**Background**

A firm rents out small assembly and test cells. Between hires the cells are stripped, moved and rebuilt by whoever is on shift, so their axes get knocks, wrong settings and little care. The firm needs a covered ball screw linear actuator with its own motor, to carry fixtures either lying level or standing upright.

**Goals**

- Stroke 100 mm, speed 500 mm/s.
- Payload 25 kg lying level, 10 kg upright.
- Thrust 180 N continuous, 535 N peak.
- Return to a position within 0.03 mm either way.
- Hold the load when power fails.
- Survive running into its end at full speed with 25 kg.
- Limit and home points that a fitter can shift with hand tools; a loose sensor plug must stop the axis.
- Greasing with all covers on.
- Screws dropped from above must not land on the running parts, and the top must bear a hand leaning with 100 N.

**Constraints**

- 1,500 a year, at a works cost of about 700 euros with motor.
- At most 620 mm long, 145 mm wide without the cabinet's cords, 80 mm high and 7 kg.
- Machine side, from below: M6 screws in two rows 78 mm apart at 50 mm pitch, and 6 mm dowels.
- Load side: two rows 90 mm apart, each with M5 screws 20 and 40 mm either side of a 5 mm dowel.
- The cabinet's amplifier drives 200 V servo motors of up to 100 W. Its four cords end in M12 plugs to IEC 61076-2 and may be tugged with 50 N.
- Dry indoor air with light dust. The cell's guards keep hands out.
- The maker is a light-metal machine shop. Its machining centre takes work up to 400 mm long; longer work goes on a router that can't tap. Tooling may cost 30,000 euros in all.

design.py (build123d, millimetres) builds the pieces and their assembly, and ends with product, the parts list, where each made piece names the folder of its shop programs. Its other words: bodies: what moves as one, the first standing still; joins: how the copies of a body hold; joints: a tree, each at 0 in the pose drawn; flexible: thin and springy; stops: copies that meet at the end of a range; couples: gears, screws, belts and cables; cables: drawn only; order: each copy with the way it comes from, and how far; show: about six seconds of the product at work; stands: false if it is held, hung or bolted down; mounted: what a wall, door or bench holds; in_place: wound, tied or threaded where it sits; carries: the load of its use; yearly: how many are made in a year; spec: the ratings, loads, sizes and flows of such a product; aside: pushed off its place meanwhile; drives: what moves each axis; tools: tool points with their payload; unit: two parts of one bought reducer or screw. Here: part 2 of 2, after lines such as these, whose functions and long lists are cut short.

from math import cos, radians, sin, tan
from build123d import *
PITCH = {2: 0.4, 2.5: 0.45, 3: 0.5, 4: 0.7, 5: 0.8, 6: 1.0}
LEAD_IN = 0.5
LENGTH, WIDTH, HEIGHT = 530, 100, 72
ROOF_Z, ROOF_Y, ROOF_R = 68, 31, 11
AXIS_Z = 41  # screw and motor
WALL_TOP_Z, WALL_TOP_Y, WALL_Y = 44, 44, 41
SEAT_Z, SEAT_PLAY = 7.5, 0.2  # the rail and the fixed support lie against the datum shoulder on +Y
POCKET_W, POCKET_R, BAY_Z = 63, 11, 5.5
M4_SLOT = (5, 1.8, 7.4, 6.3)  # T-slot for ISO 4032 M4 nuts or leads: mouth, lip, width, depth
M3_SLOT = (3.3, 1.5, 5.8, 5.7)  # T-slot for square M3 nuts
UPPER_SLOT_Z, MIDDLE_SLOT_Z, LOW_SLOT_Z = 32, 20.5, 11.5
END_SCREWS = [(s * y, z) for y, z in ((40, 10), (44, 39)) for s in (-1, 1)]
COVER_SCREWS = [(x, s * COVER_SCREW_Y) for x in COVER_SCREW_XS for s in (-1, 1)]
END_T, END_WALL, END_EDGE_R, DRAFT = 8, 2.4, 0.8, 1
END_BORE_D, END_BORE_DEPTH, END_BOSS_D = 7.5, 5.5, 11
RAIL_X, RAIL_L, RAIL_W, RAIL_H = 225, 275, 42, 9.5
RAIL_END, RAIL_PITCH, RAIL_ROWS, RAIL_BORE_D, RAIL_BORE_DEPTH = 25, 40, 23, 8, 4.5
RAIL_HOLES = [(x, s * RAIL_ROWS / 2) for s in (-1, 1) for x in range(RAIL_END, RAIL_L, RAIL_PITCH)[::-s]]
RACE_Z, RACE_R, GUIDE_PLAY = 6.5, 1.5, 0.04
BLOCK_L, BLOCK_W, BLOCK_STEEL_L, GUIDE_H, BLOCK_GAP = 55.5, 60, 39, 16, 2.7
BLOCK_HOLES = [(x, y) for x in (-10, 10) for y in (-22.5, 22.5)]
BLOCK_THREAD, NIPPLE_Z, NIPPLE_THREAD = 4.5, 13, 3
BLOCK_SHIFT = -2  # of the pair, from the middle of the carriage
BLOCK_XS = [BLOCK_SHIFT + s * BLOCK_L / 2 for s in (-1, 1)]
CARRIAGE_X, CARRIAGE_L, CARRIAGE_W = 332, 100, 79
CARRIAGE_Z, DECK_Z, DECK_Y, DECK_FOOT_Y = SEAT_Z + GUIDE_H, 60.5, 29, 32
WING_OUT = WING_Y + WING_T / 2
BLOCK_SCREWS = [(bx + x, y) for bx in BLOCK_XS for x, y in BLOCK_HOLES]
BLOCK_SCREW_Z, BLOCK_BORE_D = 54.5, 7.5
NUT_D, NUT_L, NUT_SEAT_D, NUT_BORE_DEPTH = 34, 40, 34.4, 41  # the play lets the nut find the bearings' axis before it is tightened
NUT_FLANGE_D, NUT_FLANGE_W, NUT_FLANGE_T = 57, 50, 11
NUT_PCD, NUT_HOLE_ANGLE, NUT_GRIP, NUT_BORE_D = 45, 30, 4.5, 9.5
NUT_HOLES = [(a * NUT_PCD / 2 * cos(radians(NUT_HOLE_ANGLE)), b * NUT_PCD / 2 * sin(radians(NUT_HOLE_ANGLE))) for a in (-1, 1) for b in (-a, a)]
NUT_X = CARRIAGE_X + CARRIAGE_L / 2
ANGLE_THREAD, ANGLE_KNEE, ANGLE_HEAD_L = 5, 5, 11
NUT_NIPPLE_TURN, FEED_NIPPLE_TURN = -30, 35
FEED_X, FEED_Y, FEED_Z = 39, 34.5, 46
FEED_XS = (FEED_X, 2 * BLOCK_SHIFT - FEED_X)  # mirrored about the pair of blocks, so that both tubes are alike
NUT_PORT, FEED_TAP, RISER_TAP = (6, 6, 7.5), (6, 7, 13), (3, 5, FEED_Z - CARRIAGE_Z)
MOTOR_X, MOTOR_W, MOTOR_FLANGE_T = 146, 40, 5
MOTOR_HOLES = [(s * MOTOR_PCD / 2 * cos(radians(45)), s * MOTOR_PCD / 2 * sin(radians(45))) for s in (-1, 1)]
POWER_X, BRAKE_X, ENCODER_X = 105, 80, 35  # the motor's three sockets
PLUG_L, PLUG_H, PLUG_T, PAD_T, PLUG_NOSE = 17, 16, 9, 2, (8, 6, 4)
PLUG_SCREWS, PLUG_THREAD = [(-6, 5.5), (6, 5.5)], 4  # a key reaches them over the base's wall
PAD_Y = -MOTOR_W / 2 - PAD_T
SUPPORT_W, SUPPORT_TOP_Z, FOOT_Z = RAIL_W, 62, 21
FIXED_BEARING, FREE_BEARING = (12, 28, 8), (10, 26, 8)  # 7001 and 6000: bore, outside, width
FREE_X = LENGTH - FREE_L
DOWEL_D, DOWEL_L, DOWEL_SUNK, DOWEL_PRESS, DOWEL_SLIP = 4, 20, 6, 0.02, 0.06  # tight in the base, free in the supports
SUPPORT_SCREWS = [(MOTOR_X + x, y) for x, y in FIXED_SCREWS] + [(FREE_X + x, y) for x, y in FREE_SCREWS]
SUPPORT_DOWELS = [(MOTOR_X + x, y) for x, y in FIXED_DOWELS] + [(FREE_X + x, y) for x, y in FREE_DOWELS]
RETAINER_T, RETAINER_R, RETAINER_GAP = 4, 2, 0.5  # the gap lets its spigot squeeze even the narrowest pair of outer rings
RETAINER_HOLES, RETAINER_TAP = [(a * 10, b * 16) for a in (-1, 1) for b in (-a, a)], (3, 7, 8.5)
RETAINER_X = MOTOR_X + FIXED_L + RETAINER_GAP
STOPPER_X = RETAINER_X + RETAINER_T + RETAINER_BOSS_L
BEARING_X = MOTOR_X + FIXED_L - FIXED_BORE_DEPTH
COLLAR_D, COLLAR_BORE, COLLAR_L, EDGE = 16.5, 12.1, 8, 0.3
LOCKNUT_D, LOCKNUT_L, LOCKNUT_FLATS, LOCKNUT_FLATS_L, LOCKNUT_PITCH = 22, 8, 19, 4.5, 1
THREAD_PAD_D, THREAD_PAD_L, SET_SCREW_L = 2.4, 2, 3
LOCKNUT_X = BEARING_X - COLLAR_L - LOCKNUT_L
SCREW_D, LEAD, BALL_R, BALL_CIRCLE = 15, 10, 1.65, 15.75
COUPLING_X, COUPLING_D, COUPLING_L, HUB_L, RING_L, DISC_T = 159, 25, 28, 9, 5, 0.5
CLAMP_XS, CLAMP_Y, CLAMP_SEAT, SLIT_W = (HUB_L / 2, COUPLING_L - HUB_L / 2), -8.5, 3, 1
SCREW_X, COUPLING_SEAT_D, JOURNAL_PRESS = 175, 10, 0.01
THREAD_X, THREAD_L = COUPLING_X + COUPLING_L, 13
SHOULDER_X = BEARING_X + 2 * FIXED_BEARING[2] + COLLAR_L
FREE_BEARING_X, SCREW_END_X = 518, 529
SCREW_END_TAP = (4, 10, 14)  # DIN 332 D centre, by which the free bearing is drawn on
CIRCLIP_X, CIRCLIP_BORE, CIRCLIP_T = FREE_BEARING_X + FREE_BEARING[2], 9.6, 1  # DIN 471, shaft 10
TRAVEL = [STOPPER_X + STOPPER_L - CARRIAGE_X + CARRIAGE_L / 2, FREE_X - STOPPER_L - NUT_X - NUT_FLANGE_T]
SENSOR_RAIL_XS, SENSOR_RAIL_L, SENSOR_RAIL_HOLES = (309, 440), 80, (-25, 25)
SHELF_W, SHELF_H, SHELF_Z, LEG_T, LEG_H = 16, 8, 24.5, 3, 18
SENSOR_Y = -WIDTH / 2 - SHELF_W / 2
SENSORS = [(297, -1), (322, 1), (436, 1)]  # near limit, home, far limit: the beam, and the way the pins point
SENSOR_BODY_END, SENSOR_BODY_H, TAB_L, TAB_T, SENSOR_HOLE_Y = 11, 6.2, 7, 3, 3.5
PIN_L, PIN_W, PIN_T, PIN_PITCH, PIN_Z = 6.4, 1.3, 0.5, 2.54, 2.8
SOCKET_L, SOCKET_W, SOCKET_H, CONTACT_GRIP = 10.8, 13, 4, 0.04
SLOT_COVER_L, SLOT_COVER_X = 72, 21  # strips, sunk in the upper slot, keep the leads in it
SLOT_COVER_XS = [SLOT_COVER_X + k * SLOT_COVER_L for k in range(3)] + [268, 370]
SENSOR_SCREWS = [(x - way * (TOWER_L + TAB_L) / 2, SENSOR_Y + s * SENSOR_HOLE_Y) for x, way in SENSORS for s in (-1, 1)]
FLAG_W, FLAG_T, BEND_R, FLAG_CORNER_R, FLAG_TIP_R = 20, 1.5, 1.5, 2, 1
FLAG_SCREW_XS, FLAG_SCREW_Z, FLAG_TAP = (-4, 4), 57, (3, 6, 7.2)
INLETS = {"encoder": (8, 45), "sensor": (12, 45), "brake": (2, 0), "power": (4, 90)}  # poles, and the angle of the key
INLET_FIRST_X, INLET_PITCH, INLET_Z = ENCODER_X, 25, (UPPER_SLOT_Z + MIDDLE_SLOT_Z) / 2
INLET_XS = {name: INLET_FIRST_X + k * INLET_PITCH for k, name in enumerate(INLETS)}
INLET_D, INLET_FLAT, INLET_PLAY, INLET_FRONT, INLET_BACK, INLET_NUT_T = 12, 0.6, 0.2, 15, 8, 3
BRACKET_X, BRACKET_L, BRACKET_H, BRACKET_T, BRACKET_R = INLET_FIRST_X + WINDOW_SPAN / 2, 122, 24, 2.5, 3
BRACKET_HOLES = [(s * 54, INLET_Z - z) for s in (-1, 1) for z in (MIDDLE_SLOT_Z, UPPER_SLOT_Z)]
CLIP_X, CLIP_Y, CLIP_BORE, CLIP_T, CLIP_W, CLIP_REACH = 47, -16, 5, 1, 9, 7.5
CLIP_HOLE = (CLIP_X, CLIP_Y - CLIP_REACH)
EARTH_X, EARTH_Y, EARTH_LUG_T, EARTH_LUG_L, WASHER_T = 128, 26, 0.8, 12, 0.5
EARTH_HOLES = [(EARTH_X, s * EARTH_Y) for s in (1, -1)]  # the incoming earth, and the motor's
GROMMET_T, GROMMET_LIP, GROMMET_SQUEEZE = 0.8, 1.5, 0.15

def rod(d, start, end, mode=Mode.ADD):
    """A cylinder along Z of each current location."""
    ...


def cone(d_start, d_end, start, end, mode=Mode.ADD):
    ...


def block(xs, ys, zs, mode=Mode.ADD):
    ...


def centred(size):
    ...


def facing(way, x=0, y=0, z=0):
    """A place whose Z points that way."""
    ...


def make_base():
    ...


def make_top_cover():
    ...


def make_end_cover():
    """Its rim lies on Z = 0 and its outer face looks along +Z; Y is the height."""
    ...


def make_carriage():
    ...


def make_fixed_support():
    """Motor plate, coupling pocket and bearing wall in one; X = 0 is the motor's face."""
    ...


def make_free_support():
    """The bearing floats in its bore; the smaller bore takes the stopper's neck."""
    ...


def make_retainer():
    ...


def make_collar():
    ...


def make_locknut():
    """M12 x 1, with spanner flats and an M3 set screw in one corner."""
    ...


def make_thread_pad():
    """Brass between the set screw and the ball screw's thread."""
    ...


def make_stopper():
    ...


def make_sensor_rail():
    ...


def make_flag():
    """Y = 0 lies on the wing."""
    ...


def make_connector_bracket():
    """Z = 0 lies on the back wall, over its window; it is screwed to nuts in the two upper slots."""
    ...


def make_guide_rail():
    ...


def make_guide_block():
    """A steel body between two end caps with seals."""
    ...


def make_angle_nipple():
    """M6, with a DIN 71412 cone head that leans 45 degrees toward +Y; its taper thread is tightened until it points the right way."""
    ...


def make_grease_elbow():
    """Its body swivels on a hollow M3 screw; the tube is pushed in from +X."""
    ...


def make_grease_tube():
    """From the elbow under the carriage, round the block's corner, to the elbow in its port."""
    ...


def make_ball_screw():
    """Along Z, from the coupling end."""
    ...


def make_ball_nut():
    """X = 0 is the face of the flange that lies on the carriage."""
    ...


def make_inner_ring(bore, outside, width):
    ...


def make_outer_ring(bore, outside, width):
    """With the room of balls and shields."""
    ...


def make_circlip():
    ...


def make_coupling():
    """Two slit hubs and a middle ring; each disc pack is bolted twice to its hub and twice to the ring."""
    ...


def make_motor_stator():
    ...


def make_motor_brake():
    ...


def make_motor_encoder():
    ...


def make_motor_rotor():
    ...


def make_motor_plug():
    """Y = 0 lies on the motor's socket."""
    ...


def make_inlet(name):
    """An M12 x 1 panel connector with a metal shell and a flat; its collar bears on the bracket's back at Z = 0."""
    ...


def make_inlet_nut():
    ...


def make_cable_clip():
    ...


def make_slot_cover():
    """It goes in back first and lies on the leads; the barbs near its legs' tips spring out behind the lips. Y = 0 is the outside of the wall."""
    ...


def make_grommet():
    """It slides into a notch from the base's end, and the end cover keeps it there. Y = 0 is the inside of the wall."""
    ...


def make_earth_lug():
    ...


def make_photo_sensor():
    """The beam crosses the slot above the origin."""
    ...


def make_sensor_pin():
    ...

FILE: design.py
def make_sensor_socket():
    with BuildPart() as socket:
        block((0, SOCKET_L), centred(SOCKET_W), centred(SOCKET_H))
        chamfer(socket.edges().filter_by(Axis.X).group_by(Axis.Z)[-1], 0.8)
        with GridLocations(0, PIN_PITCH, 1, 4):
            block((0, PIN_L), centred(PIN_W), centred(PIN_T - CONTACT_GRIP), Mode.SUBTRACT)
    return socket.part


# Standard fasteners

CAP_HEADS = {2: (3.8, 1.5), 2.5: (4.5, 2), 3: (5.5, 2.5), 4: (7, 3), 5: (8.5, 4)}  # head, key
BUTTON_HEADS = {3: (5.7, 1.65, 2), 4: (7.6, 2.2, 2.5)}  # head, height, key


def shank(size, length):
    tip = 0.12 * size
    rod(size, tip - length, 0)
    cone(size - 2 * tip, size, -length, tip - length)


def hexagon(across_flats, z):
    with BuildSketch() as face:
        RegularPolygon(across_flats / 2, 6, major_radius=False)
    return Pos(0, 0, z) * face.sketch


def make_cap_screw(size, length):
    head, key = CAP_HEADS[size]
    with BuildPart() as screw:
        rod(head, 0, size)
        chamfer(screw.edges().group_by(Axis.Z)[-1], size / 10)
        shank(size, length)
        extrude(hexagon(key, size), -0.55 * size, mode=Mode.SUBTRACT)
    return screw.part


def make_button_screw(size, length):
    head, height, key = BUTTON_HEADS[size]
    with BuildPart() as screw:
        with BuildSketch(Plane.XZ):
            with BuildLine():
                rim = Polyline((0.62 * key, height), (0, height), (0, 0), (head / 2, 0), (head / 2, 0.15 * height))
                RadiusArc(rim @ 0, rim @ 1, 0.6 * head)
            make_face()
        revolve(axis=Axis.Z)
        shank(size, length)
        extrude(hexagon(key, height), -0.6 * height, mode=Mode.SUBTRACT)
    return screw.part


def make_countersunk_screw(size, length):
    with BuildPart() as screw:
        shank(size, length)
        cone(size, 2.24 * size, -0.62 * size, 0)
        extrude(hexagon(BUTTON_HEADS[size][2], 0), -0.44 * size, mode=Mode.SUBTRACT)
    return screw.part


def make_set_screw(size, length):
    with BuildPart() as screw:
        shank(size, length)
        extrude(hexagon(size / 2, 0), -0.6 * size, mode=Mode.SUBTRACT)
    return screw.part


def make_slot_nut():
    with BuildPart() as nut:
        block(centred(5.5), centred(5.5), (0, 2.4))
        chamfer(nut.edges().group_by(Axis.Z)[-1], EDGE)
        rod(3, 0, 2.4, Mode.SUBTRACT)
    return nut.part


def make_bracket_nut():
    with BuildPart() as nut:
        rod(8.1, 0, 3.2)
        chamfer(nut.edges().filter_by(GeomType.CIRCLE), LEAD_IN)
        extrude(hexagon(7, 0), 3.2, mode=Mode.INTERSECT)
        rod(4, 0, 3.2, Mode.SUBTRACT)
    return nut.part


def make_toothed_washer():
    with BuildPart() as washer:
        with BuildSketch():
            Circle(4)
            Circle(2.15, mode=Mode.SUBTRACT)
            with PolarLocations(4, 8):
                Rectangle(1.8, 1.2, mode=Mode.SUBTRACT)
        extrude(amount=WASHER_T)
    return washer.part


def make_dowel():
    with BuildPart() as dowel:
        rod(DOWEL_D, 0, DOWEL_L)
        chamfer(dowel.edges().filter_by(GeomType.CIRCLE), 0.4)
    return dowel.part


def on_axis(x, way="+X"):
    return facing(way, x, 0, AXIS_Z)


if __name__ == "__main__":
    end_cover, collar, stopper, sensor_rail = make_end_cover(), make_collar(), make_stopper(), make_sensor_rail()
    guide_block, angle_nipple, elbow, motor_plug = make_guide_block(), make_angle_nipple(), make_grease_elbow(), make_motor_plug()
    inlet_nut, bracket_nut, earth_lug, toothed_washer = make_inlet_nut(), make_bracket_nut(), make_earth_lug(), make_toothed_washer()
    sensor, pin, socket, slot_cover = make_photo_sensor(), make_sensor_pin(), make_sensor_socket(), make_slot_cover()
    inner_ring, outer_ring = make_inner_ring(*FIXED_BEARING), make_outer_ring(*FIXED_BEARING)
    cap = {size: make_cap_screw(*size) for size in ((2, 12), (2.5, 8), (3, 10), (4, 12), (4, 20), (4, 35), (5, 12))}
    button = {size: make_button_screw(*size) for size in ((3, 6), (3, 8), (4, 6), (4, 8), (4, 12))}
    countersunk, slot_nut, dowel, grease_tube = make_countersunk_screw(3, 10), make_slot_nut(), make_dowel(), make_grease_tube()

    motor, bracket = Location((MOTOR_X, 0, AXIS_Z)), facing("+Y", BRACKET_X, WIDTH / 2, INLET_Z)
    blocks = [Location((CARRIAGE_X + x, 0, SEAT_Z), (0, 0, turn)) for x, turn in zip(BLOCK_XS, (180, 0))]
    sensors = [Location((x, SENSOR_Y, SHELF_Z), (0, 0, 90 - 90 * way)) for x, way in SENSORS]
    rail_screw_xs = [x + dx for x in SENSOR_RAIL_XS for dx in SENSOR_RAIL_HOLES]

    assembly = Compound(children=[
        Location((0, 0, 0)) * make_base(),  # Base-1
        Location((0, 0, 0)) * make_top_cover(),  # Top cover-1
        *[Location((x, y, ROOF_Z)) * button[4, 12] for x, y in COVER_SCREWS],  # Cover screw
        Location((0, 0, 0), (90, -90, 0)) * end_cover,  # End cover-1
        Location((LENGTH, 0, 0), (90, 90, 0)) * end_cover,  # End cover-2
        *[facing("-X", END_BORE_DEPTH - END_T, y, z) * cap[3, 10] for y, z in END_SCREWS],  # End screw
        *[facing("+X", LENGTH + END_T - END_BORE_DEPTH, y, z) * cap[3, 10] for y, z in END_SCREWS],  # End screw

        Location((RAIL_X, 0, SEAT_Z)) * make_guide_rail(),  # Guide rail-1
        *[Location((RAIL_X + x, y, SEAT_Z + RAIL_H - RAIL_BORE_DEPTH)) * cap[4, 12] for x, y in RAIL_HOLES],  # Rail screw
        *[place * guide_block for place in blocks],  # Guide block
        Location((CARRIAGE_X, 0, 0)) * make_carriage(),  # Carriage-1
        *[Location((CARRIAGE_X + x, y, BLOCK_SCREW_Z)) * cap[4, 35] for x, y in BLOCK_SCREWS],  # Block screw
        Location((NUT_X, 0, AXIS_Z)) * make_ball_nut(),  # Ball nut-1
        *[facing("+X", NUT_X + NUT_GRIP, y, AXIS_Z + z) * cap[5, 12] for y, z in NUT_HOLES],  # Flange screw
        on_axis(SCREW_X) * make_ball_screw(),  # Ball screw-1


        facing("-Y", NUT_X + NUT_FLANGE_T / 2, -NUT_FLANGE_W / 2, AXIS_Z) * Rot(0, 0, NUT_NIPPLE_TURN) * angle_nipple,  # Angle nipple-1
        facing("+X", NUT_X, FEED_Y, FEED_Z) * Rot(0, 0, FEED_NIPPLE_TURN) * angle_nipple,  # Angle nipple-2
        facing("-X", CARRIAGE_X - CARRIAGE_L / 2, FEED_Y, FEED_Z) * Rot(0, 0, -FEED_NIPPLE_TURN) * angle_nipple,  # Angle nipple-3
        blocks[1] * facing("+X", BLOCK_L / 2, 0, NIPPLE_Z) * Rot(0, 0, 90) * elbow,  # Grease elbow-1
        facing("-Z", CARRIAGE_X + FEED_XS[0], FEED_Y, CARRIAGE_Z) * elbow,  # Grease elbow-2
        blocks[0] * facing("+X", BLOCK_L / 2, 0, NIPPLE_Z) * Rot(0, 0, -90) * elbow,  # Grease elbow-3
        facing("-Z", CARRIAGE_X + FEED_XS[1], FEED_Y, CARRIAGE_Z) * Rot(0, 0, 180) * elbow,  # Grease elbow-4
        Location((CARRIAGE_X, 0, SEAT_Z + NIPPLE_Z)) * grease_tube,  # Grease tube-1
        Location((CARRIAGE_X + 2 * BLOCK_SHIFT, 0, SEAT_Z + NIPPLE_Z), (0, 180, 0)) * grease_tube,  # Grease tube-2

        Location((MOTOR_X, 0, 0)) * make_fixed_support(),  # Fixed support-1
        Location((FREE_X, 0, 0)) * make_free_support(),  # Free support-1
        *[Location((x, y, FOOT_Z)) * cap[4, 20] for x, y in SUPPORT_SCREWS],  # Support screw
        *[Location((x, y, SEAT_Z - DOWEL_SUNK)) * dowel for x, y in SUPPORT_DOWELS],  # Dowel
        *[on_axis(BEARING_X + k * FIXED_BEARING[2]) * inner_ring for k in range(2)],  # Fixed bearing inner ring
        *[on_axis(BEARING_X + k * FIXED_BEARING[2]) * outer_ring for k in range(2)],  # Fixed bearing outer ring
        Location((RETAINER_X, 0, AXIS_Z)) * make_retainer(),  # Retainer-1
        *[facing("+X", RETAINER_X + RETAINER_T, y, AXIS_Z + z) * countersunk for y, z in RETAINER_HOLES],  # Retainer screw
        *[on_axis(x - COLLAR_L) * collar for x in (SHOULDER_X, BEARING_X)],  # Collar
        on_axis(LOCKNUT_X) * make_locknut(),  # Locknut-1
        Location((LOCKNUT_X + LOCKNUT_L / 2, 0, AXIS_Z + FIXED_BEARING[0] / 2)) * make_thread_pad(),  # Thread pad-1
        Location((LOCKNUT_X + LOCKNUT_L / 2, 0, AXIS_Z + LOCKNUT_D / 2)) * make_set_screw(3, SET_SCREW_L),  # Set screw-1
        on_axis(FREE_BEARING_X) * make_inner_ring(*FREE_BEARING),  # Free bearing inner ring-1
        on_axis(FREE_BEARING_X) * make_outer_ring(*FREE_BEARING),  # Free bearing outer ring-1
        on_axis(CIRCLIP_X) * make_circlip(),  # Circlip-1
        on_axis(STOPPER_X) * stopper,  # Stopper-1
        on_axis(FREE_X, "-X") * stopper,  # Stopper-2

        Location((COUPLING_X, 0, AXIS_Z)) * make_coupling(),  # Coupling-1
        *[Location((COUPLING_X + x, CLAMP_Y, AXIS_Z + CLAMP_SEAT)) * cap[2.5, 8] for x in CLAMP_XS],  # Clamp screw
        motor * make_motor_stator(),  # Motor stator-1
        motor * make_motor_rotor(),  # Motor rotor-1
        motor * make_motor_brake(),  # Motor brake-1
        motor * make_motor_encoder(),  # Motor encoder-1
        *[facing("-X", MOTOR_X - MOTOR_FLANGE_T, y, AXIS_Z + z) * cap[4, 12] for y, z in MOTOR_HOLES],  # Motor screw
        Location((POWER_X, PAD_Y, AXIS_Z)) * motor_plug,  # Power plug-1
        Location((BRAKE_X, PAD_Y, AXIS_Z)) * motor_plug,  # Brake plug-1
        Location((ENCODER_X, PAD_Y, AXIS_Z)) * motor_plug,  # Encoder plug-1
        *[facing("-Y", x + u, PAD_Y - PLUG_T, AXIS_Z + v) * cap[2, 12] for x in (POWER_X, BRAKE_X, ENCODER_X) for u, v in PLUG_SCREWS],  # Plug screw

        bracket * make_connector_bracket(),  # Connector bracket-1
        *[bracket * Location((u, v, BRACKET_T)) * button[4, 8] for u, v in BRACKET_HOLES],  # Bracket screw
        *[bracket * facing("-Z", u, v, -M4_SLOT[1]) * bracket_nut for u, v in BRACKET_HOLES],  # Bracket nut
        facing("+Y", INLET_XS["power"], WIDTH / 2, INLET_Z) * make_inlet("power"),  # Power connector-1
        facing("+Y", INLET_XS["brake"], WIDTH / 2, INLET_Z) * make_inlet("brake"),  # Brake connector-1
        facing("+Y", INLET_XS["encoder"], WIDTH / 2, INLET_Z) * make_inlet("encoder"),  # Encoder connector-1
        facing("+Y", INLET_XS["sensor"], WIDTH / 2, INLET_Z) * make_inlet("sensor"),  # Sensor connector-1
        *[facing("+Y", x, WIDTH / 2 + BRACKET_T, INLET_Z) * inlet_nut for x in INLET_XS.values()],  # Connector nut
        Location((*CLIP_HOLE, BAY_Z)) * make_cable_clip(),  # Cable clip-1
        Location((*CLIP_HOLE, BAY_Z + 2 * CLIP_T)) * button[3, 6],  # Clip screw-1
        *[Location((x, y, BAY_Z), (0, 0, turn)) * earth_lug for (x, y), turn in zip(EARTH_HOLES, (90, -90))],  # Earth lug
        *[Location((x, y, BAY_Z + EARTH_LUG_T)) * toothed_washer for x, y in EARTH_HOLES],  # Toothed washer
        *[Location((x, y, BAY_Z + EARTH_LUG_T + WASHER_T)) * button[4, 6] for x, y in EARTH_HOLES],  # Earth screw
        Location((0, -WALL_Y, UPPER_SLOT_Z)) * make_grommet(),  # Grommet-1

        *[Location((x, -WIDTH / 2, SHELF_Z)) * sensor_rail for x in SENSOR_RAIL_XS],  # Sensor rail
        *[facing("-Y", x, -WIDTH / 2 - LEG_T, LOW_SLOT_Z) * button[3, 8] for x in rail_screw_xs],  # Sensor rail screw
        *[Location((x, M3_SLOT[1] - WIDTH / 2, LOW_SLOT_Z), (-90, 0, 0)) * slot_nut for x in rail_screw_xs],  # Slot nut
        *[place * sensor for place in sensors],  # Photo sensor
        *[place * Location((SENSOR_BODY_END, (k - 1.5) * PIN_PITCH, PIN_Z)) * pin for place in sensors for k in range(4)],  # Sensor pin
        *[place * Location((SENSOR_BODY_END, 0, PIN_Z)) * socket for place in sensors],  # Sensor socket
        *[Location((x, -WIDTH / 2, UPPER_SLOT_Z)) * slot_cover for x in SLOT_COVER_XS],  # Slot cover
        *[Location((x, y, SHELF_Z + TAB_T)) * button[3, 8] for x, y in SENSOR_SCREWS],  # Sensor screw
        *[facing("-Z", x, y, SHELF_Z - M3_SLOT[1]) * slot_nut for x, y in SENSOR_SCREWS],  # Sensor nut
        Location((CARRIAGE_X, -WING_OUT, 0)) * make_flag(),  # Sensor flag-1
        *[facing("-Y", CARRIAGE_X + x, -WING_OUT - FLAG_T, FLAG_SCREW_Z) * button[3, 6] for x in FLAG_SCREW_XS],  # Flag screw
    ])


# The product

UP, DOWN, IDLE, DRIVE, FRONT, BACK = [0, 0, 1], [0, 0, -1], [1, 0, 0], [-1, 0, 0], [0, -1, 0], [0, 1, 0]
MOTOR = "AC servo motor 200 V 100 W 3000 rpm 0.32 N m, 40 mm flange, with 24 V holding brake and absolute encoder"
BALL_SCREW = "ball screw 15 x 10 with flanged nut, wipers and finished ends"
ANGULAR = "angular contact ball bearing 7001 12 x 28 x 8, sealed, matched for preload"
SENSOR = "slot photo sensor EE-SX674, 24 V 35 mA"
PAYLOAD, RATED_THRUST, PEAK_THRUST = 25, 180, 535  # lying level; standing upright it lifts 10 kg
CRASH = 3300  # the payload at full speed squashes a stopper by 4
NEAR_LIMIT, FAR_LIMIT = SENSORS[0][0] - CARRIAGE_X + FLAG_W / 2, SENSORS[2][0] - CARRIAGE_X - FLAG_W / 2
STROKE = 100  # rated; it lies midway between the overtravel limits, 9.5 short of each
WORK_START, WORK_END = ((NEAR_LIMIT + FAR_LIMIT) / 2 + x for x in centred(STROKE))


def copies(piece, last, first=1):
    return [f"{piece}-{k}" for k in range(first, last + 1)]


def put(names, way, travel):
    return {"put": [names] if isinstance(names, str) else names, "from": way, "travel": travel}


def made(folder, material, finish):
    return {"folder": folder, "material": material, "finish": finish}


def bought(name, material, finish, grams, threads=()):
    return {"bought": name, "material": material, "finish": finish, "grams": grams, "threads": list(threads)}


def thread(size, start, end, male=False, pitch=None):
    return {"male": male, "d": size, "pitch": pitch or PITCH[size], "from": list(start), "to": list(end)}


def socket_threads(x):
    return [thread(2, (x - MOTOR_X + u, PAD_Y, v), (x - MOTOR_X + u, PAD_Y + PLUG_THREAD, v)) for u, v in PLUG_SCREWS]


def cable(d, finish, *way):
    return {"d": d, "finish": finish, "through": [["frame", list(point), heading] for point, heading in way]}


SQUARE_NUT = bought("square nut M3, 5.5 x 5.5 x 2.4", "cold-heading steel C10C", "zinc steel", 0.45, [thread(3, (0, 0, 0), (0, 0, 2.4))])
INLET_THREAD = [thread(INLET_D, (0, 0, 0), (0, 0, INLET_FRONT), male=True, pitch=1)]
PLUG_Y, PLUG_Z = PAD_Y - PLUG_T / 2, AXIS_Z - PLUG_H / 2
INLET_Y, RISE_Y, CABLE_BEND = WIDTH / 2 - INLET_BACK, 10, 18  # the cables cross under the motor and rise to the connectors
SLOT_RUN_Y, LEAD_BEND, CLIP_Z = -46, 9, BAY_Z + CLIP_T + CLIP_BORE / 2  # the sensor leads' way
ROW_Y = -44.9  # under the strips the leads lie side by side on the slot's floor
EARTH_BEND, EARTH_Z = 7, BAY_Z + 1.8


def motor_cable(d, plug_x, name):
    x, z = INLET_XS[name], PLUG_Z - CABLE_BEND
    return cable(d, "black rubber", ((plug_x, PLUG_Y, PLUG_Z), DOWN), ((plug_x, PLUG_Y + CABLE_BEND, z), BACK),
                 ((plug_x, RISE_Y, z), BACK), ((x, INLET_Y, INLET_Z), BACK))


def earth_wire(start, heading, side):
    """Down to the bay's floor, and round into the barrel of the lug on that side."""
    y = side * (EARTH_Y - EARTH_LUG_L)
    return cable(2, "green rubber", (start, heading), ((EARTH_X - 2 * EARTH_BEND, y, EARTH_Z), [0, -side, 0]),
                 ((EARTH_X - EARTH_BEND, y - side * EARTH_BEND, EARTH_Z), IDLE), ((EARTH_X, y, EARTH_Z), [0, side, 0]))


def sensor_lead(number, out, up):
    """From a sensor's socket into the upper slot, through the grommet at its end, the clip and under the motor; out and up are its place in the bundle."""
    x, way = SENSORS[number]
    x, y, z = x + way * (SENSOR_BODY_END + SOCKET_L), SLOT_RUN_Y - out, UPPER_SLOT_Z + up
    inlet_x, turn_y, row_z = INLET_XS["sensor"] - out, SLOT_RUN_Y - GROMMET_T + LEAD_BEND, UPPER_SLOT_Z + 2 * up
    if way > 0:
        start = [((x, SENSOR_Y - 4.5, SHELF_Z + PIN_Z), IDLE), ((x + LEAD_BEND, (SENSOR_Y - 4.5 + ROW_Y) / 2, UPPER_SLOT_Z - 1), [0, 1, 0.25]), ((x, ROW_Y, row_z), DRIVE)]
    else:
        start = [((x, SENSOR_Y + 3, SHELF_Z + PIN_Z), DRIVE), ((x - 2 * LEAD_BEND, -WIDTH / 2 - 1, z - 1), [-1, 0.4, 0.2]), ((x - 3.5 * LEAD_BEND, ROW_Y, row_z), DRIVE)]
    notch = [((SLOT_COVER_X, ROW_Y, row_z), DRIVE), ((LEAD_BEND, y - GROMMET_T, z), DRIVE), ((-out, turn_y, z - 1), [0, 1, -0.1]),
             ((LEAD_BEND + 1, turn_y + LEAD_BEND + 1 + out, z - 3.5 + up / 2), [1, 0.15, -0.3])]
    bay = [*[((CLIP_X + dx, CLIP_Y + out, CLIP_Z + up), IDLE) for dx in centred(CLIP_W)],
           ((inlet_x, CLIP_Y + LEAD_BEND, CLIP_Z + up), BACK), ((inlet_x, INLET_Y, INLET_Z + up), BACK)]
    return cable(2.2, "black rubber", *start, *notch, *bay)


product = {
    "name": "TPC ball screw actuator, 100 mm frame with built-in motor",
    "yearly": 1500,
    "pieces": {
        "Base": made("base", "aluminium 6063-T6", "aluminium"),
        "Top cover": made("top_cover", "aluminium 6063-T6", "aluminium"),
        "End cover": made("end_cover", "ABS", "#8c8c8c plastic"),
        "Carriage": made("carriage", "aluminium 6061-T6", "aluminium"),
        "Fixed support": made("fixed_support", "aluminium 6061-T6", "aluminium"),
        "Free support": made("free_support", "aluminium 6061-T6", "aluminium"),
        "Retainer": made("retainer", "steel C45", "blackened steel"),
        "Collar": made("collar", "steel C45", "blackened steel"),
        "Locknut": made("locknut", "steel C45", "blackened steel"),
        "Thread pad": made("thread_pad", "brass C360", "brass"),
        "Stopper": made("stopper", "TPU", "#707070 plastic"),
        "Sensor rail": made("sensor_rail", "aluminium 6063-T6", "aluminium"),
        "Sensor flag": made("sensor_flag", "stainless steel 304", "stainless steel"),
        "Connector bracket": made("connector_bracket", "stainless steel 304", "stainless steel"),

        "Guide rail": bought("linear guide rail, wide miniature size 15, 42 x 9.5, cut 275 long", "bearing steel 100Cr6", "steel", 785),
        "Guide block": bought("linear guide ball block, wide miniature size 15, with end seals", "bearing steel 100Cr6", "steel", 110, [
            *[thread(4, (x, y, GUIDE_H), (x, y, GUIDE_H - BLOCK_THREAD)) for x, y in BLOCK_HOLES],
            thread(3, (BLOCK_L / 2, 0, NIPPLE_Z), (BLOCK_L / 2 - NIPPLE_THREAD - 1, 0, NIPPLE_Z))]),

        "Angle nipple": bought("grease nipple M6, 45 degrees, DIN 71412 head", "free-cutting steel 11SMnPb30", "zinc steel", 6, [
            thread(6, (0, 0, 0), (0, 0, -ANGLE_THREAD), male=True)]),
        "Grease elbow": bought("swivel push-in lubrication elbow M3 for 3 mm tube, 30 bar", "brass C360", "brass", 1.5, [
            thread(3, (0, 0, 0), (0, 0, -NIPPLE_THREAD), male=True)]),
        "Grease tube": {**bought("polyurethane lubrication tube 3 x 1.8", "TPU", "black plastic", 0.4), "flexible": True},
        "Ball screw": bought(BALL_SCREW, "alloy steel 42CrMo4", "steel", 420, [
            thread(4, (0, 0, SCREW_END_X - SCREW_X), (0, 0, SCREW_END_X - SCREW_X - SCREW_END_TAP[1])),
            thread(12, (0, 0, THREAD_X - SCREW_X + THREAD_L), (0, 0, THREAD_X - SCREW_X), male=True, pitch=LOCKNUT_PITCH)]),
        "Ball nut": bought(BALL_SCREW, "case-hardening steel 16MnCr5", "steel", 300, [
            thread(6, (NUT_FLANGE_T / 2, -NUT_FLANGE_W / 2, 0), (NUT_FLANGE_T / 2, NUT_PORT[1] - NUT_FLANGE_W / 2, 0))]),
        "Fixed bearing inner ring": bought(ANGULAR, "bearing steel 100Cr6", "steel", 7),
        "Fixed bearing outer ring": bought(ANGULAR, "bearing steel 100Cr6", "steel", 14),
        "Free bearing inner ring": {"bought": "BEARING 6000"},
        "Free bearing outer ring": {"bought": "BEARING 6000"},
        "Circlip": {**bought("circlip DIN 471 10 x 1", "spring steel", "blackened steel", 0.4), "flexible": True},
        "Coupling": bought("double disc clamp coupling 25 x 28, bores 8 and 10, 1.5 N m", "aluminium 7075-T6", "aluminium", 28, [
            thread(2.5, (x, CLAMP_Y, -SLIT_W / 2), (x, CLAMP_Y, -8)) for x in CLAMP_XS]),
        # One closed motor, drawn as four pieces
        "Motor stator": bought(MOTOR, "aluminium A380", "black paint", 380, socket_threads(POWER_X)),
        "Motor rotor": bought(MOTOR, "steel C45", "steel", 110),
        "Motor brake": bought(MOTOR, "steel C45", "black paint", 200, socket_threads(BRAKE_X)),
        "Motor encoder": bought(MOTOR, "PBT-GF30", "black plastic", 50, socket_threads(ENCODER_X)),
        "Power plug": bought("keyed servo power plug, 4 poles, 250 V 3 A", "PBT-GF30 V0", "dark grey plastic", 5),
        "Brake plug": bought("keyed servo brake plug, 2 poles, 24 V 1 A", "PBT-GF30 V0", "black plastic", 5),
        "Encoder plug": bought("keyed servo encoder plug, 9 poles, shielded", "PBT-GF30 V0", "black plastic", 5),
        "Power connector": bought("M12 panel connector, S-coded, 3 poles and leading earth, 630 V 12 A", "brass C360", "chrome", 14, INLET_THREAD),
        "Brake connector": bought("M12 panel connector, B-coded, 2 poles, 60 V 4 A", "brass C360", "chrome", 12, INLET_THREAD),
        "Encoder connector": bought("M12 panel connector, A-coded, 8 poles, shielded, 30 V 2 A", "brass C360", "chrome", 12, INLET_THREAD),
        "Sensor connector": bought("M12 panel connector, A-coded, 12 poles, 30 V 1.5 A", "brass C360", "chrome", 12, INLET_THREAD),
        "Connector nut": bought("panel nut M12 x 1, 15 across flats", "brass C360", "chrome", 2, [thread(INLET_D, (0, 0, 0), (0, 0, INLET_NUT_T), pitch=1)]),
        "Cable clip": bought("nylon cable clamp, P-clip 5 mm", "PA6", "black plastic", 0.4),
        "Slot cover": {**bought("snap-in cover strip for a T-slot of 5, cut 72 long", "PP", "#8c8c8c plastic", 0.4), "flexible": True},
        "Grommet": bought("open edge grommet for a notch of 7 in a wall of 2.7", "rubber NBR", "black rubber", 0.1),
        "Earth lug": bought("earth ring terminal M4, 0.75 mm2", "copper", "zinc steel", 0.7),
        "Toothed washer": bought("toothed lock washer DIN 6797 A4.3", "spring steel", "zinc steel", 0.1),
        "Photo sensor": bought(SENSOR, "PBT-GF30", "black plastic", 3),
        "Sensor pin": bought(SENSOR, "phosphor bronze", "chrome", 0.04),
        "Sensor socket": bought("sensor socket EE-1001-1, 4 poles, L linked to plus, with a lead soldered on", "PBT-GF30", "black plastic", 1),

        # The earth screws are locked by their toothed washers, the others by a nylon patch on the thread, which isn't drawn
        "Cover screw": {"bought": "ISO7380 M4x12", "finish": "stainless steel"},
        "End screw": {"bought": "ISO4762 M3x10"},
        "Rail screw": {"bought": "ISO4762 M4x12"},
        "Block screw": {"bought": "ISO4762 M4x35"},
        "Flange screw": {"bought": "ISO4762 M5x12"},
        "Support screw": {"bought": "ISO4762 M4x20"},
        "Dowel": {"bought": "ISO2338 4x20"},
        "Retainer screw": {"bought": "ISO10642 M3x10"},
        "Set screw": {"bought": "ISO4026 M3x3"},
        "Clamp screw": {"bought": "ISO4762 M2.5x8"},
        "Motor screw": {"bought": "ISO4762 M4x12"},
        "Plug screw": {"bought": "ISO4762 M2x12", "finish": "blackened steel"},
        "Bracket screw": {"bought": "ISO7380 M4x8", "finish": "stainless steel"},
        "Bracket nut": {"bought": "ISO4032 M4"},
        "Clip screw": {"bought": "ISO7380 M3x6"},
        "Earth screw": {"bought": "ISO7380 M4x6"},
        "Sensor rail screw": {"bought": "ISO7380 M3x8"},
        "Slot nut": SQUARE_NUT,
        "Sensor screw": {"bought": "ISO7380 M3x8", "finish": "blackened steel"},
        "Sensor nut": SQUARE_NUT,
        "Flag screw": {"bought": "ISO7380 M3x6", "finish": "stainless steel"},
    },
    "bodies": {
        "frame": ["Base-1"],
        "carriage": ["Carriage-1", "Ball nut-1", "Sensor flag-1", *copies("Grease tube", 2), *copies("Angle nipple", 3), *copies("Grease elbow", 4),
                     *copies("Guide block", 2), *copies("Block screw", 8), *copies("Flange screw", 4), *copies("Flag screw", 2)],
        "spindle": ["Ball screw-1", "Motor rotor-1", "Coupling-1", "Locknut-1", "Thread pad-1", "Set screw-1", "Circlip-1", "Free bearing inner ring-1",
                    *copies("Fixed bearing inner ring", 2), *copies("Collar", 2), *copies("Clamp screw", 2)],
    },
    "joins": [
        *[[dowel, "Base-1", "press"] for dowel in copies("Dowel", len(SUPPORT_DOWELS))],
        *[[ring, "Ball screw-1", "press"] for ring in (*copies("Fixed bearing inner ring", 2), "Free bearing inner ring-1")],
        ["Stopper-1", "Retainer-1", "snap"],
        ["Stopper-2", "Free support-1", "snap"],
        ["Coupling-1", "Ball screw-1", "clamp"],
        ["Coupling-1", "Motor rotor-1", "clamp"],
        *[[f"Grease tube-{(k + 1) // 2}", f"Grease elbow-{k}", "press"] for k in range(1, 5)],  # gripped by the elbows' collets
        *[[strip, "Base-1", "snap"] for strip in copies("Slot cover", len(SLOT_COVER_XS))],
        *[[f"Sensor socket-{k // 4 + 1}", f"Sensor pin-{k + 1}", "press"] for k in range(12)],  # spring contacts that unplug by hand
    ],
    # The range is from stopper to stopper; the controller works between WORK_START and WORK_END, and homes at 0.
    "joints": [
        {"name": "stroke", "type": "slide", "on": "frame", "moves": "carriage", "at": [CARRIAGE_X, 0, SEAT_Z + RACE_Z], "axis": IDLE, "range": TRAVEL},
        {"name": "spindle", "type": "hinge", "on": "frame", "moves": "spindle", "at": [BEARING_X + FIXED_BEARING[2], 0, AXIS_Z], "axis": IDLE},
    ],
    "stops": [
        {"joint": "stroke", "at": TRAVEL[0], "between": ["Carriage-1", "Stopper-1"]},
        {"joint": "stroke", "at": TRAVEL[1], "between": ["Ball nut-1", "Stopper-2"]},
    ],
    # The motor turns the spindle and the carriage follows; the driven axis is named first
    "couples": [{"follows": "spindle", "drive": "stroke", "ratio": -360 / LEAD, "between": ["Ball screw-1", "Ball nut-1"], "unit": True}],

    # Thrust = 2 pi x torque x 0.9 / lead, from 0.32 N m rated and 0.95 N m peak; 3000 rpm x 10 mm = 500 mm/s.
    "drives": [{"joint": "stroke", "by": ["Motor stator-1", "Motor rotor-1"], "rated": RATED_THRUST, "peak": PEAK_THRUST, "speed": 500, "brake": True}],
    "tools": [{"on": "Carriage-1", "at": [CARRIAGE_X, 0, HEIGHT], "payload_kg": PAYLOAD}],
    "carries": [{"on": ["Carriage-1"], "newtons": 10 * PAYLOAD}],
    "stands": False,  # bolted down from below; its side slots are open, so the machine that it goes into guards it
    "mounted": ["Base-1"],
    # The servo amplifier, behind a 5 A breaker and with its motor overload trip, and the 24 V supply, fused at 1 A, stand in the cabinet.
    # The cabinet's four screened M12 cord sets screw on from outside; the bracket takes their pull.
    #   200 V three-phase, amplifier U V W, 0.8 A rated, 2.4 A peak: power connector, 3 x 0.5 mm2, power plug, stator.
    #   Protective earth, 0.75 mm2, one wire to each terminal: the power connector's leading pin to the first earth screw in the base,
    #   and the second earth screw to the power plug's earth pole and the motor's case.
    #   Rail, supports, top cover and connector bracket are screwed to the base and to each other on bare seats.
    #   24 V 0.26 A, amplifier's brake output through a relay: brake connector, 2 x 0.3 mm2, brake plug, brake coil.
    #   5 V 0.2 A and serial data, amplifier's encoder port: encoder connector, three pairs on six of its poles, encoder plug, encoder.
    #   The screen runs through on the metal shells of plug and connector, 75 from the power connector.
    #   24 V 3 x 35 mA, cabinet supply: sensor connector, three leads (+, 0 V, output) on nine poles, to the two overtravel inputs and the home input.
    #   Each socket links L to +, so a sensor conducts while its beam is clear: a limit sensor's lost socket or broken lead stops the axis as the limit does.
    #   The control is set to stop the axis when the home sensor reads home while the encoder places the carriage elsewhere.
    #   The cabinet's stop button opens the amplifier's safe-torque-off circuit and the brake relay, and the brake closes.
    # Each cable has all its cores in one PVC sheath, and the earth wires are green and yellow
    "cables": [
        motor_cable(5, POWER_X, "power"),
        motor_cable(3.5, BRAKE_X, "brake"),
        motor_cable(4, ENCODER_X, "encoder"),
        earth_wire((EARTH_X - 2 * EARTH_BEND, INLET_Y, INLET_Z), FRONT, 1),
        earth_wire((POWER_X + 5, PLUG_Y, PLUG_Z), DOWN, -1),
        sensor_lead(0, 0.8, 1.1),
        sensor_lead(1, 0.8, -1.1),
        sensor_lead(2, -1.1, 0),
    ],
    "order": [
        {"put": ["Base-1"]},
        put("Guide rail-1", UP, 50),
        put(copies("Rail screw", 14), UP, 50),
        put("Guide block-1", IDLE, 270),  # run on from a keeper rail
        put("Guide block-2", IDLE, 220),
        put("Grease elbow-3", DRIVE, 20),
        put("Grease elbow-1", IDLE, 20),
        put("Dowel-1", UP, 50),
        {"group": "fixed end", "steps": [
            {"put": ["Fixed support-1"]},
            put(["Fixed bearing inner ring-1", "Fixed bearing outer ring-1"], IDLE, 30),
            put(["Fixed bearing inner ring-2", "Fixed bearing outer ring-2"], IDLE, 30),
            put("Retainer-1", IDLE, 20),
            put(copies("Retainer screw", 4), IDLE, 20),
            put("Stopper-1", IDLE, 20)]},
        {"group": "drive", "steps": [
            {"put": ["Ball screw-1", "Ball nut-1"]},
            put("Angle nipple-1", FRONT, 20),
            put("Collar-1", DRIVE, 60),
            put("@fixed end", DRIVE, 80),
            put("Collar-2", DRIVE, 70),
            put("Locknut-1", DRIVE, 60),
            put("Thread pad-1", UP, 20),
            put("Set screw-1", UP, 20)]},
        put("@drive", UP, 60),  # one arm holds the fixed support against the datum shoulder, the other the ball nut
        put(copies("Support screw", 4), UP, 70),
        {"group": "slider", "steps": [
            {"put": ["Carriage-1"]},
            put(["Grease elbow-2", "Grease elbow-4"], DOWN, 20),
            put("Angle nipple-2", IDLE, 20),
            put("Angle nipple-3", DRIVE, 20)]},
        {**put("@slider", UP, 60), "aside": {name: [NUT_L + 5, 0, 0] for name in ("Ball nut-1", "Angle nipple-1")}},
        put(copies("Block screw", 8), UP, 60),  # with the carriage's shoulder pressed on the blocks
        *[{"put": [tube], "in_place": "threaded"} for tube in copies("Grease tube", 2)],
        put(copies("Flange screw", 4), IDLE, 30),  # tightened at the motor end, where the fixed bearings centre the nut
        {"group": "free end", "steps": [{"put": ["Free support-1"]}, put("Stopper-2", DRIVE, 20)]},
        put("@free end", IDLE, 40),
        put(["Free bearing inner ring-1", "Free bearing outer ring-1"], IDLE, 20),
        put("Circlip-1", IDLE, 10),
        put(copies("Dowel", 3, 2), UP, 70),
        put(copies("Support screw", 6, 5), UP, 70),  # tightened with the carriage at the idle end, where the nut centres the screw
        put(copies("Bracket nut", 2), DRIVE, 30),
        put(copies("Bracket nut", 4, 3), IDLE, 420),
        {"group": "connectors", "steps": [
            {"put": ["Connector bracket-1"]},
            put([f"{name.title()} connector-1" for name in INLETS], FRONT, 20),
            put(copies("Connector nut", 4), BACK, 20)]},
        put("@connectors", BACK, 20),
        put(copies("Bracket screw", 4), BACK, 20),
        put(["Cable clip-1", *copies("Earth lug", 2)], UP, 50),
        put(copies("Toothed washer", 2), UP, 50),
        put(["Clip screw-1", *copies("Earth screw", 2)], UP, 50),
        put("Grommet-1", DRIVE, 15),
        put("Coupling-1", DRIVE, 50),
        put(["Motor stator-1", "Motor rotor-1", "Motor brake-1", "Motor encoder-1"], DRIVE, 180),
        put(copies("Motor screw", 2), DRIVE, 160),
        put(copies("Clamp screw", 2), UP, 30),
        {"put": ["Power plug-1", "Brake plug-1", "Encoder plug-1"], "path": [[0, -5, 0], [0, 0, 40]]},
        put(copies("Plug screw", 6), FRONT, 35),
        *[put(strip, FRONT, 15) for strip in copies("Slot cover", len(SLOT_COVER_XS))],
        put(copies("Slot nut", 4), IDLE, 270),
        put(copies("Sensor rail", 2), FRONT, 20),
        put(copies("Sensor rail screw", 4), FRONT, 30),
        put(copies("Sensor nut", 4), DRIVE, 60),
        put(copies("Sensor nut", 6, 5), IDLE, 60),
        *[put([f"Photo sensor-{k}", *copies("Sensor pin", 4 * k, 4 * k - 3)], UP, 60) for k in (1, 2, 3)],
        put(copies("Sensor screw", 6), UP, 60),
        put("Sensor socket-1", DRIVE, 15),
        put(copies("Sensor socket", 3, 2), IDLE, 15),
        put("Sensor flag-1", UP, 40),
        put(copies("Flag screw", 2), FRONT, 20),
        put("Top cover-1", UP, 30),
        put(copies("Cover screw", 4), UP, 20),
        put("End cover-1", DRIVE, 20),
        put("End cover-2", IDLE, 20),
        put(copies("End screw", 4), DRIVE, 20),
        put(copies("End screw", 8, 5), IDLE, 20),
    ],
    "show": [
        {"move": {"stroke": WORK_END}, "seconds": 1.5},
        {"move": {"stroke": WORK_END - STROKE / 2}, "seconds": 0.8},
        {"move": {"stroke": WORK_START}, "seconds": 1.2},
        {"move": {"stroke": WORK_END}, "seconds": 1.3},
        {"move": {"stroke": 0}, "seconds": 1.2},
    ],
    "spec": {
        "size": [LENGTH + 2 * END_T, WIDTH + SHELF_W + INLET_FRONT, HEIGHT],
        "grams": 5700,
        "volts": 200,
        "watts": 100,
        "mates": [["Carriage-1", "M5"], ["Base-1", "M6"]],
        "loads": [{"on": "Carriage-1", "newtons": 10 * PAYLOAD, "way": DOWN}, {"on": "Carriage-1", "newtons": PEAK_THRUST, "way": IDLE},
                  {"on": "Free support-1", "newtons": CRASH, "way": IDLE, "at": [FREE_X, 0, AXIS_Z]}],
    },
}
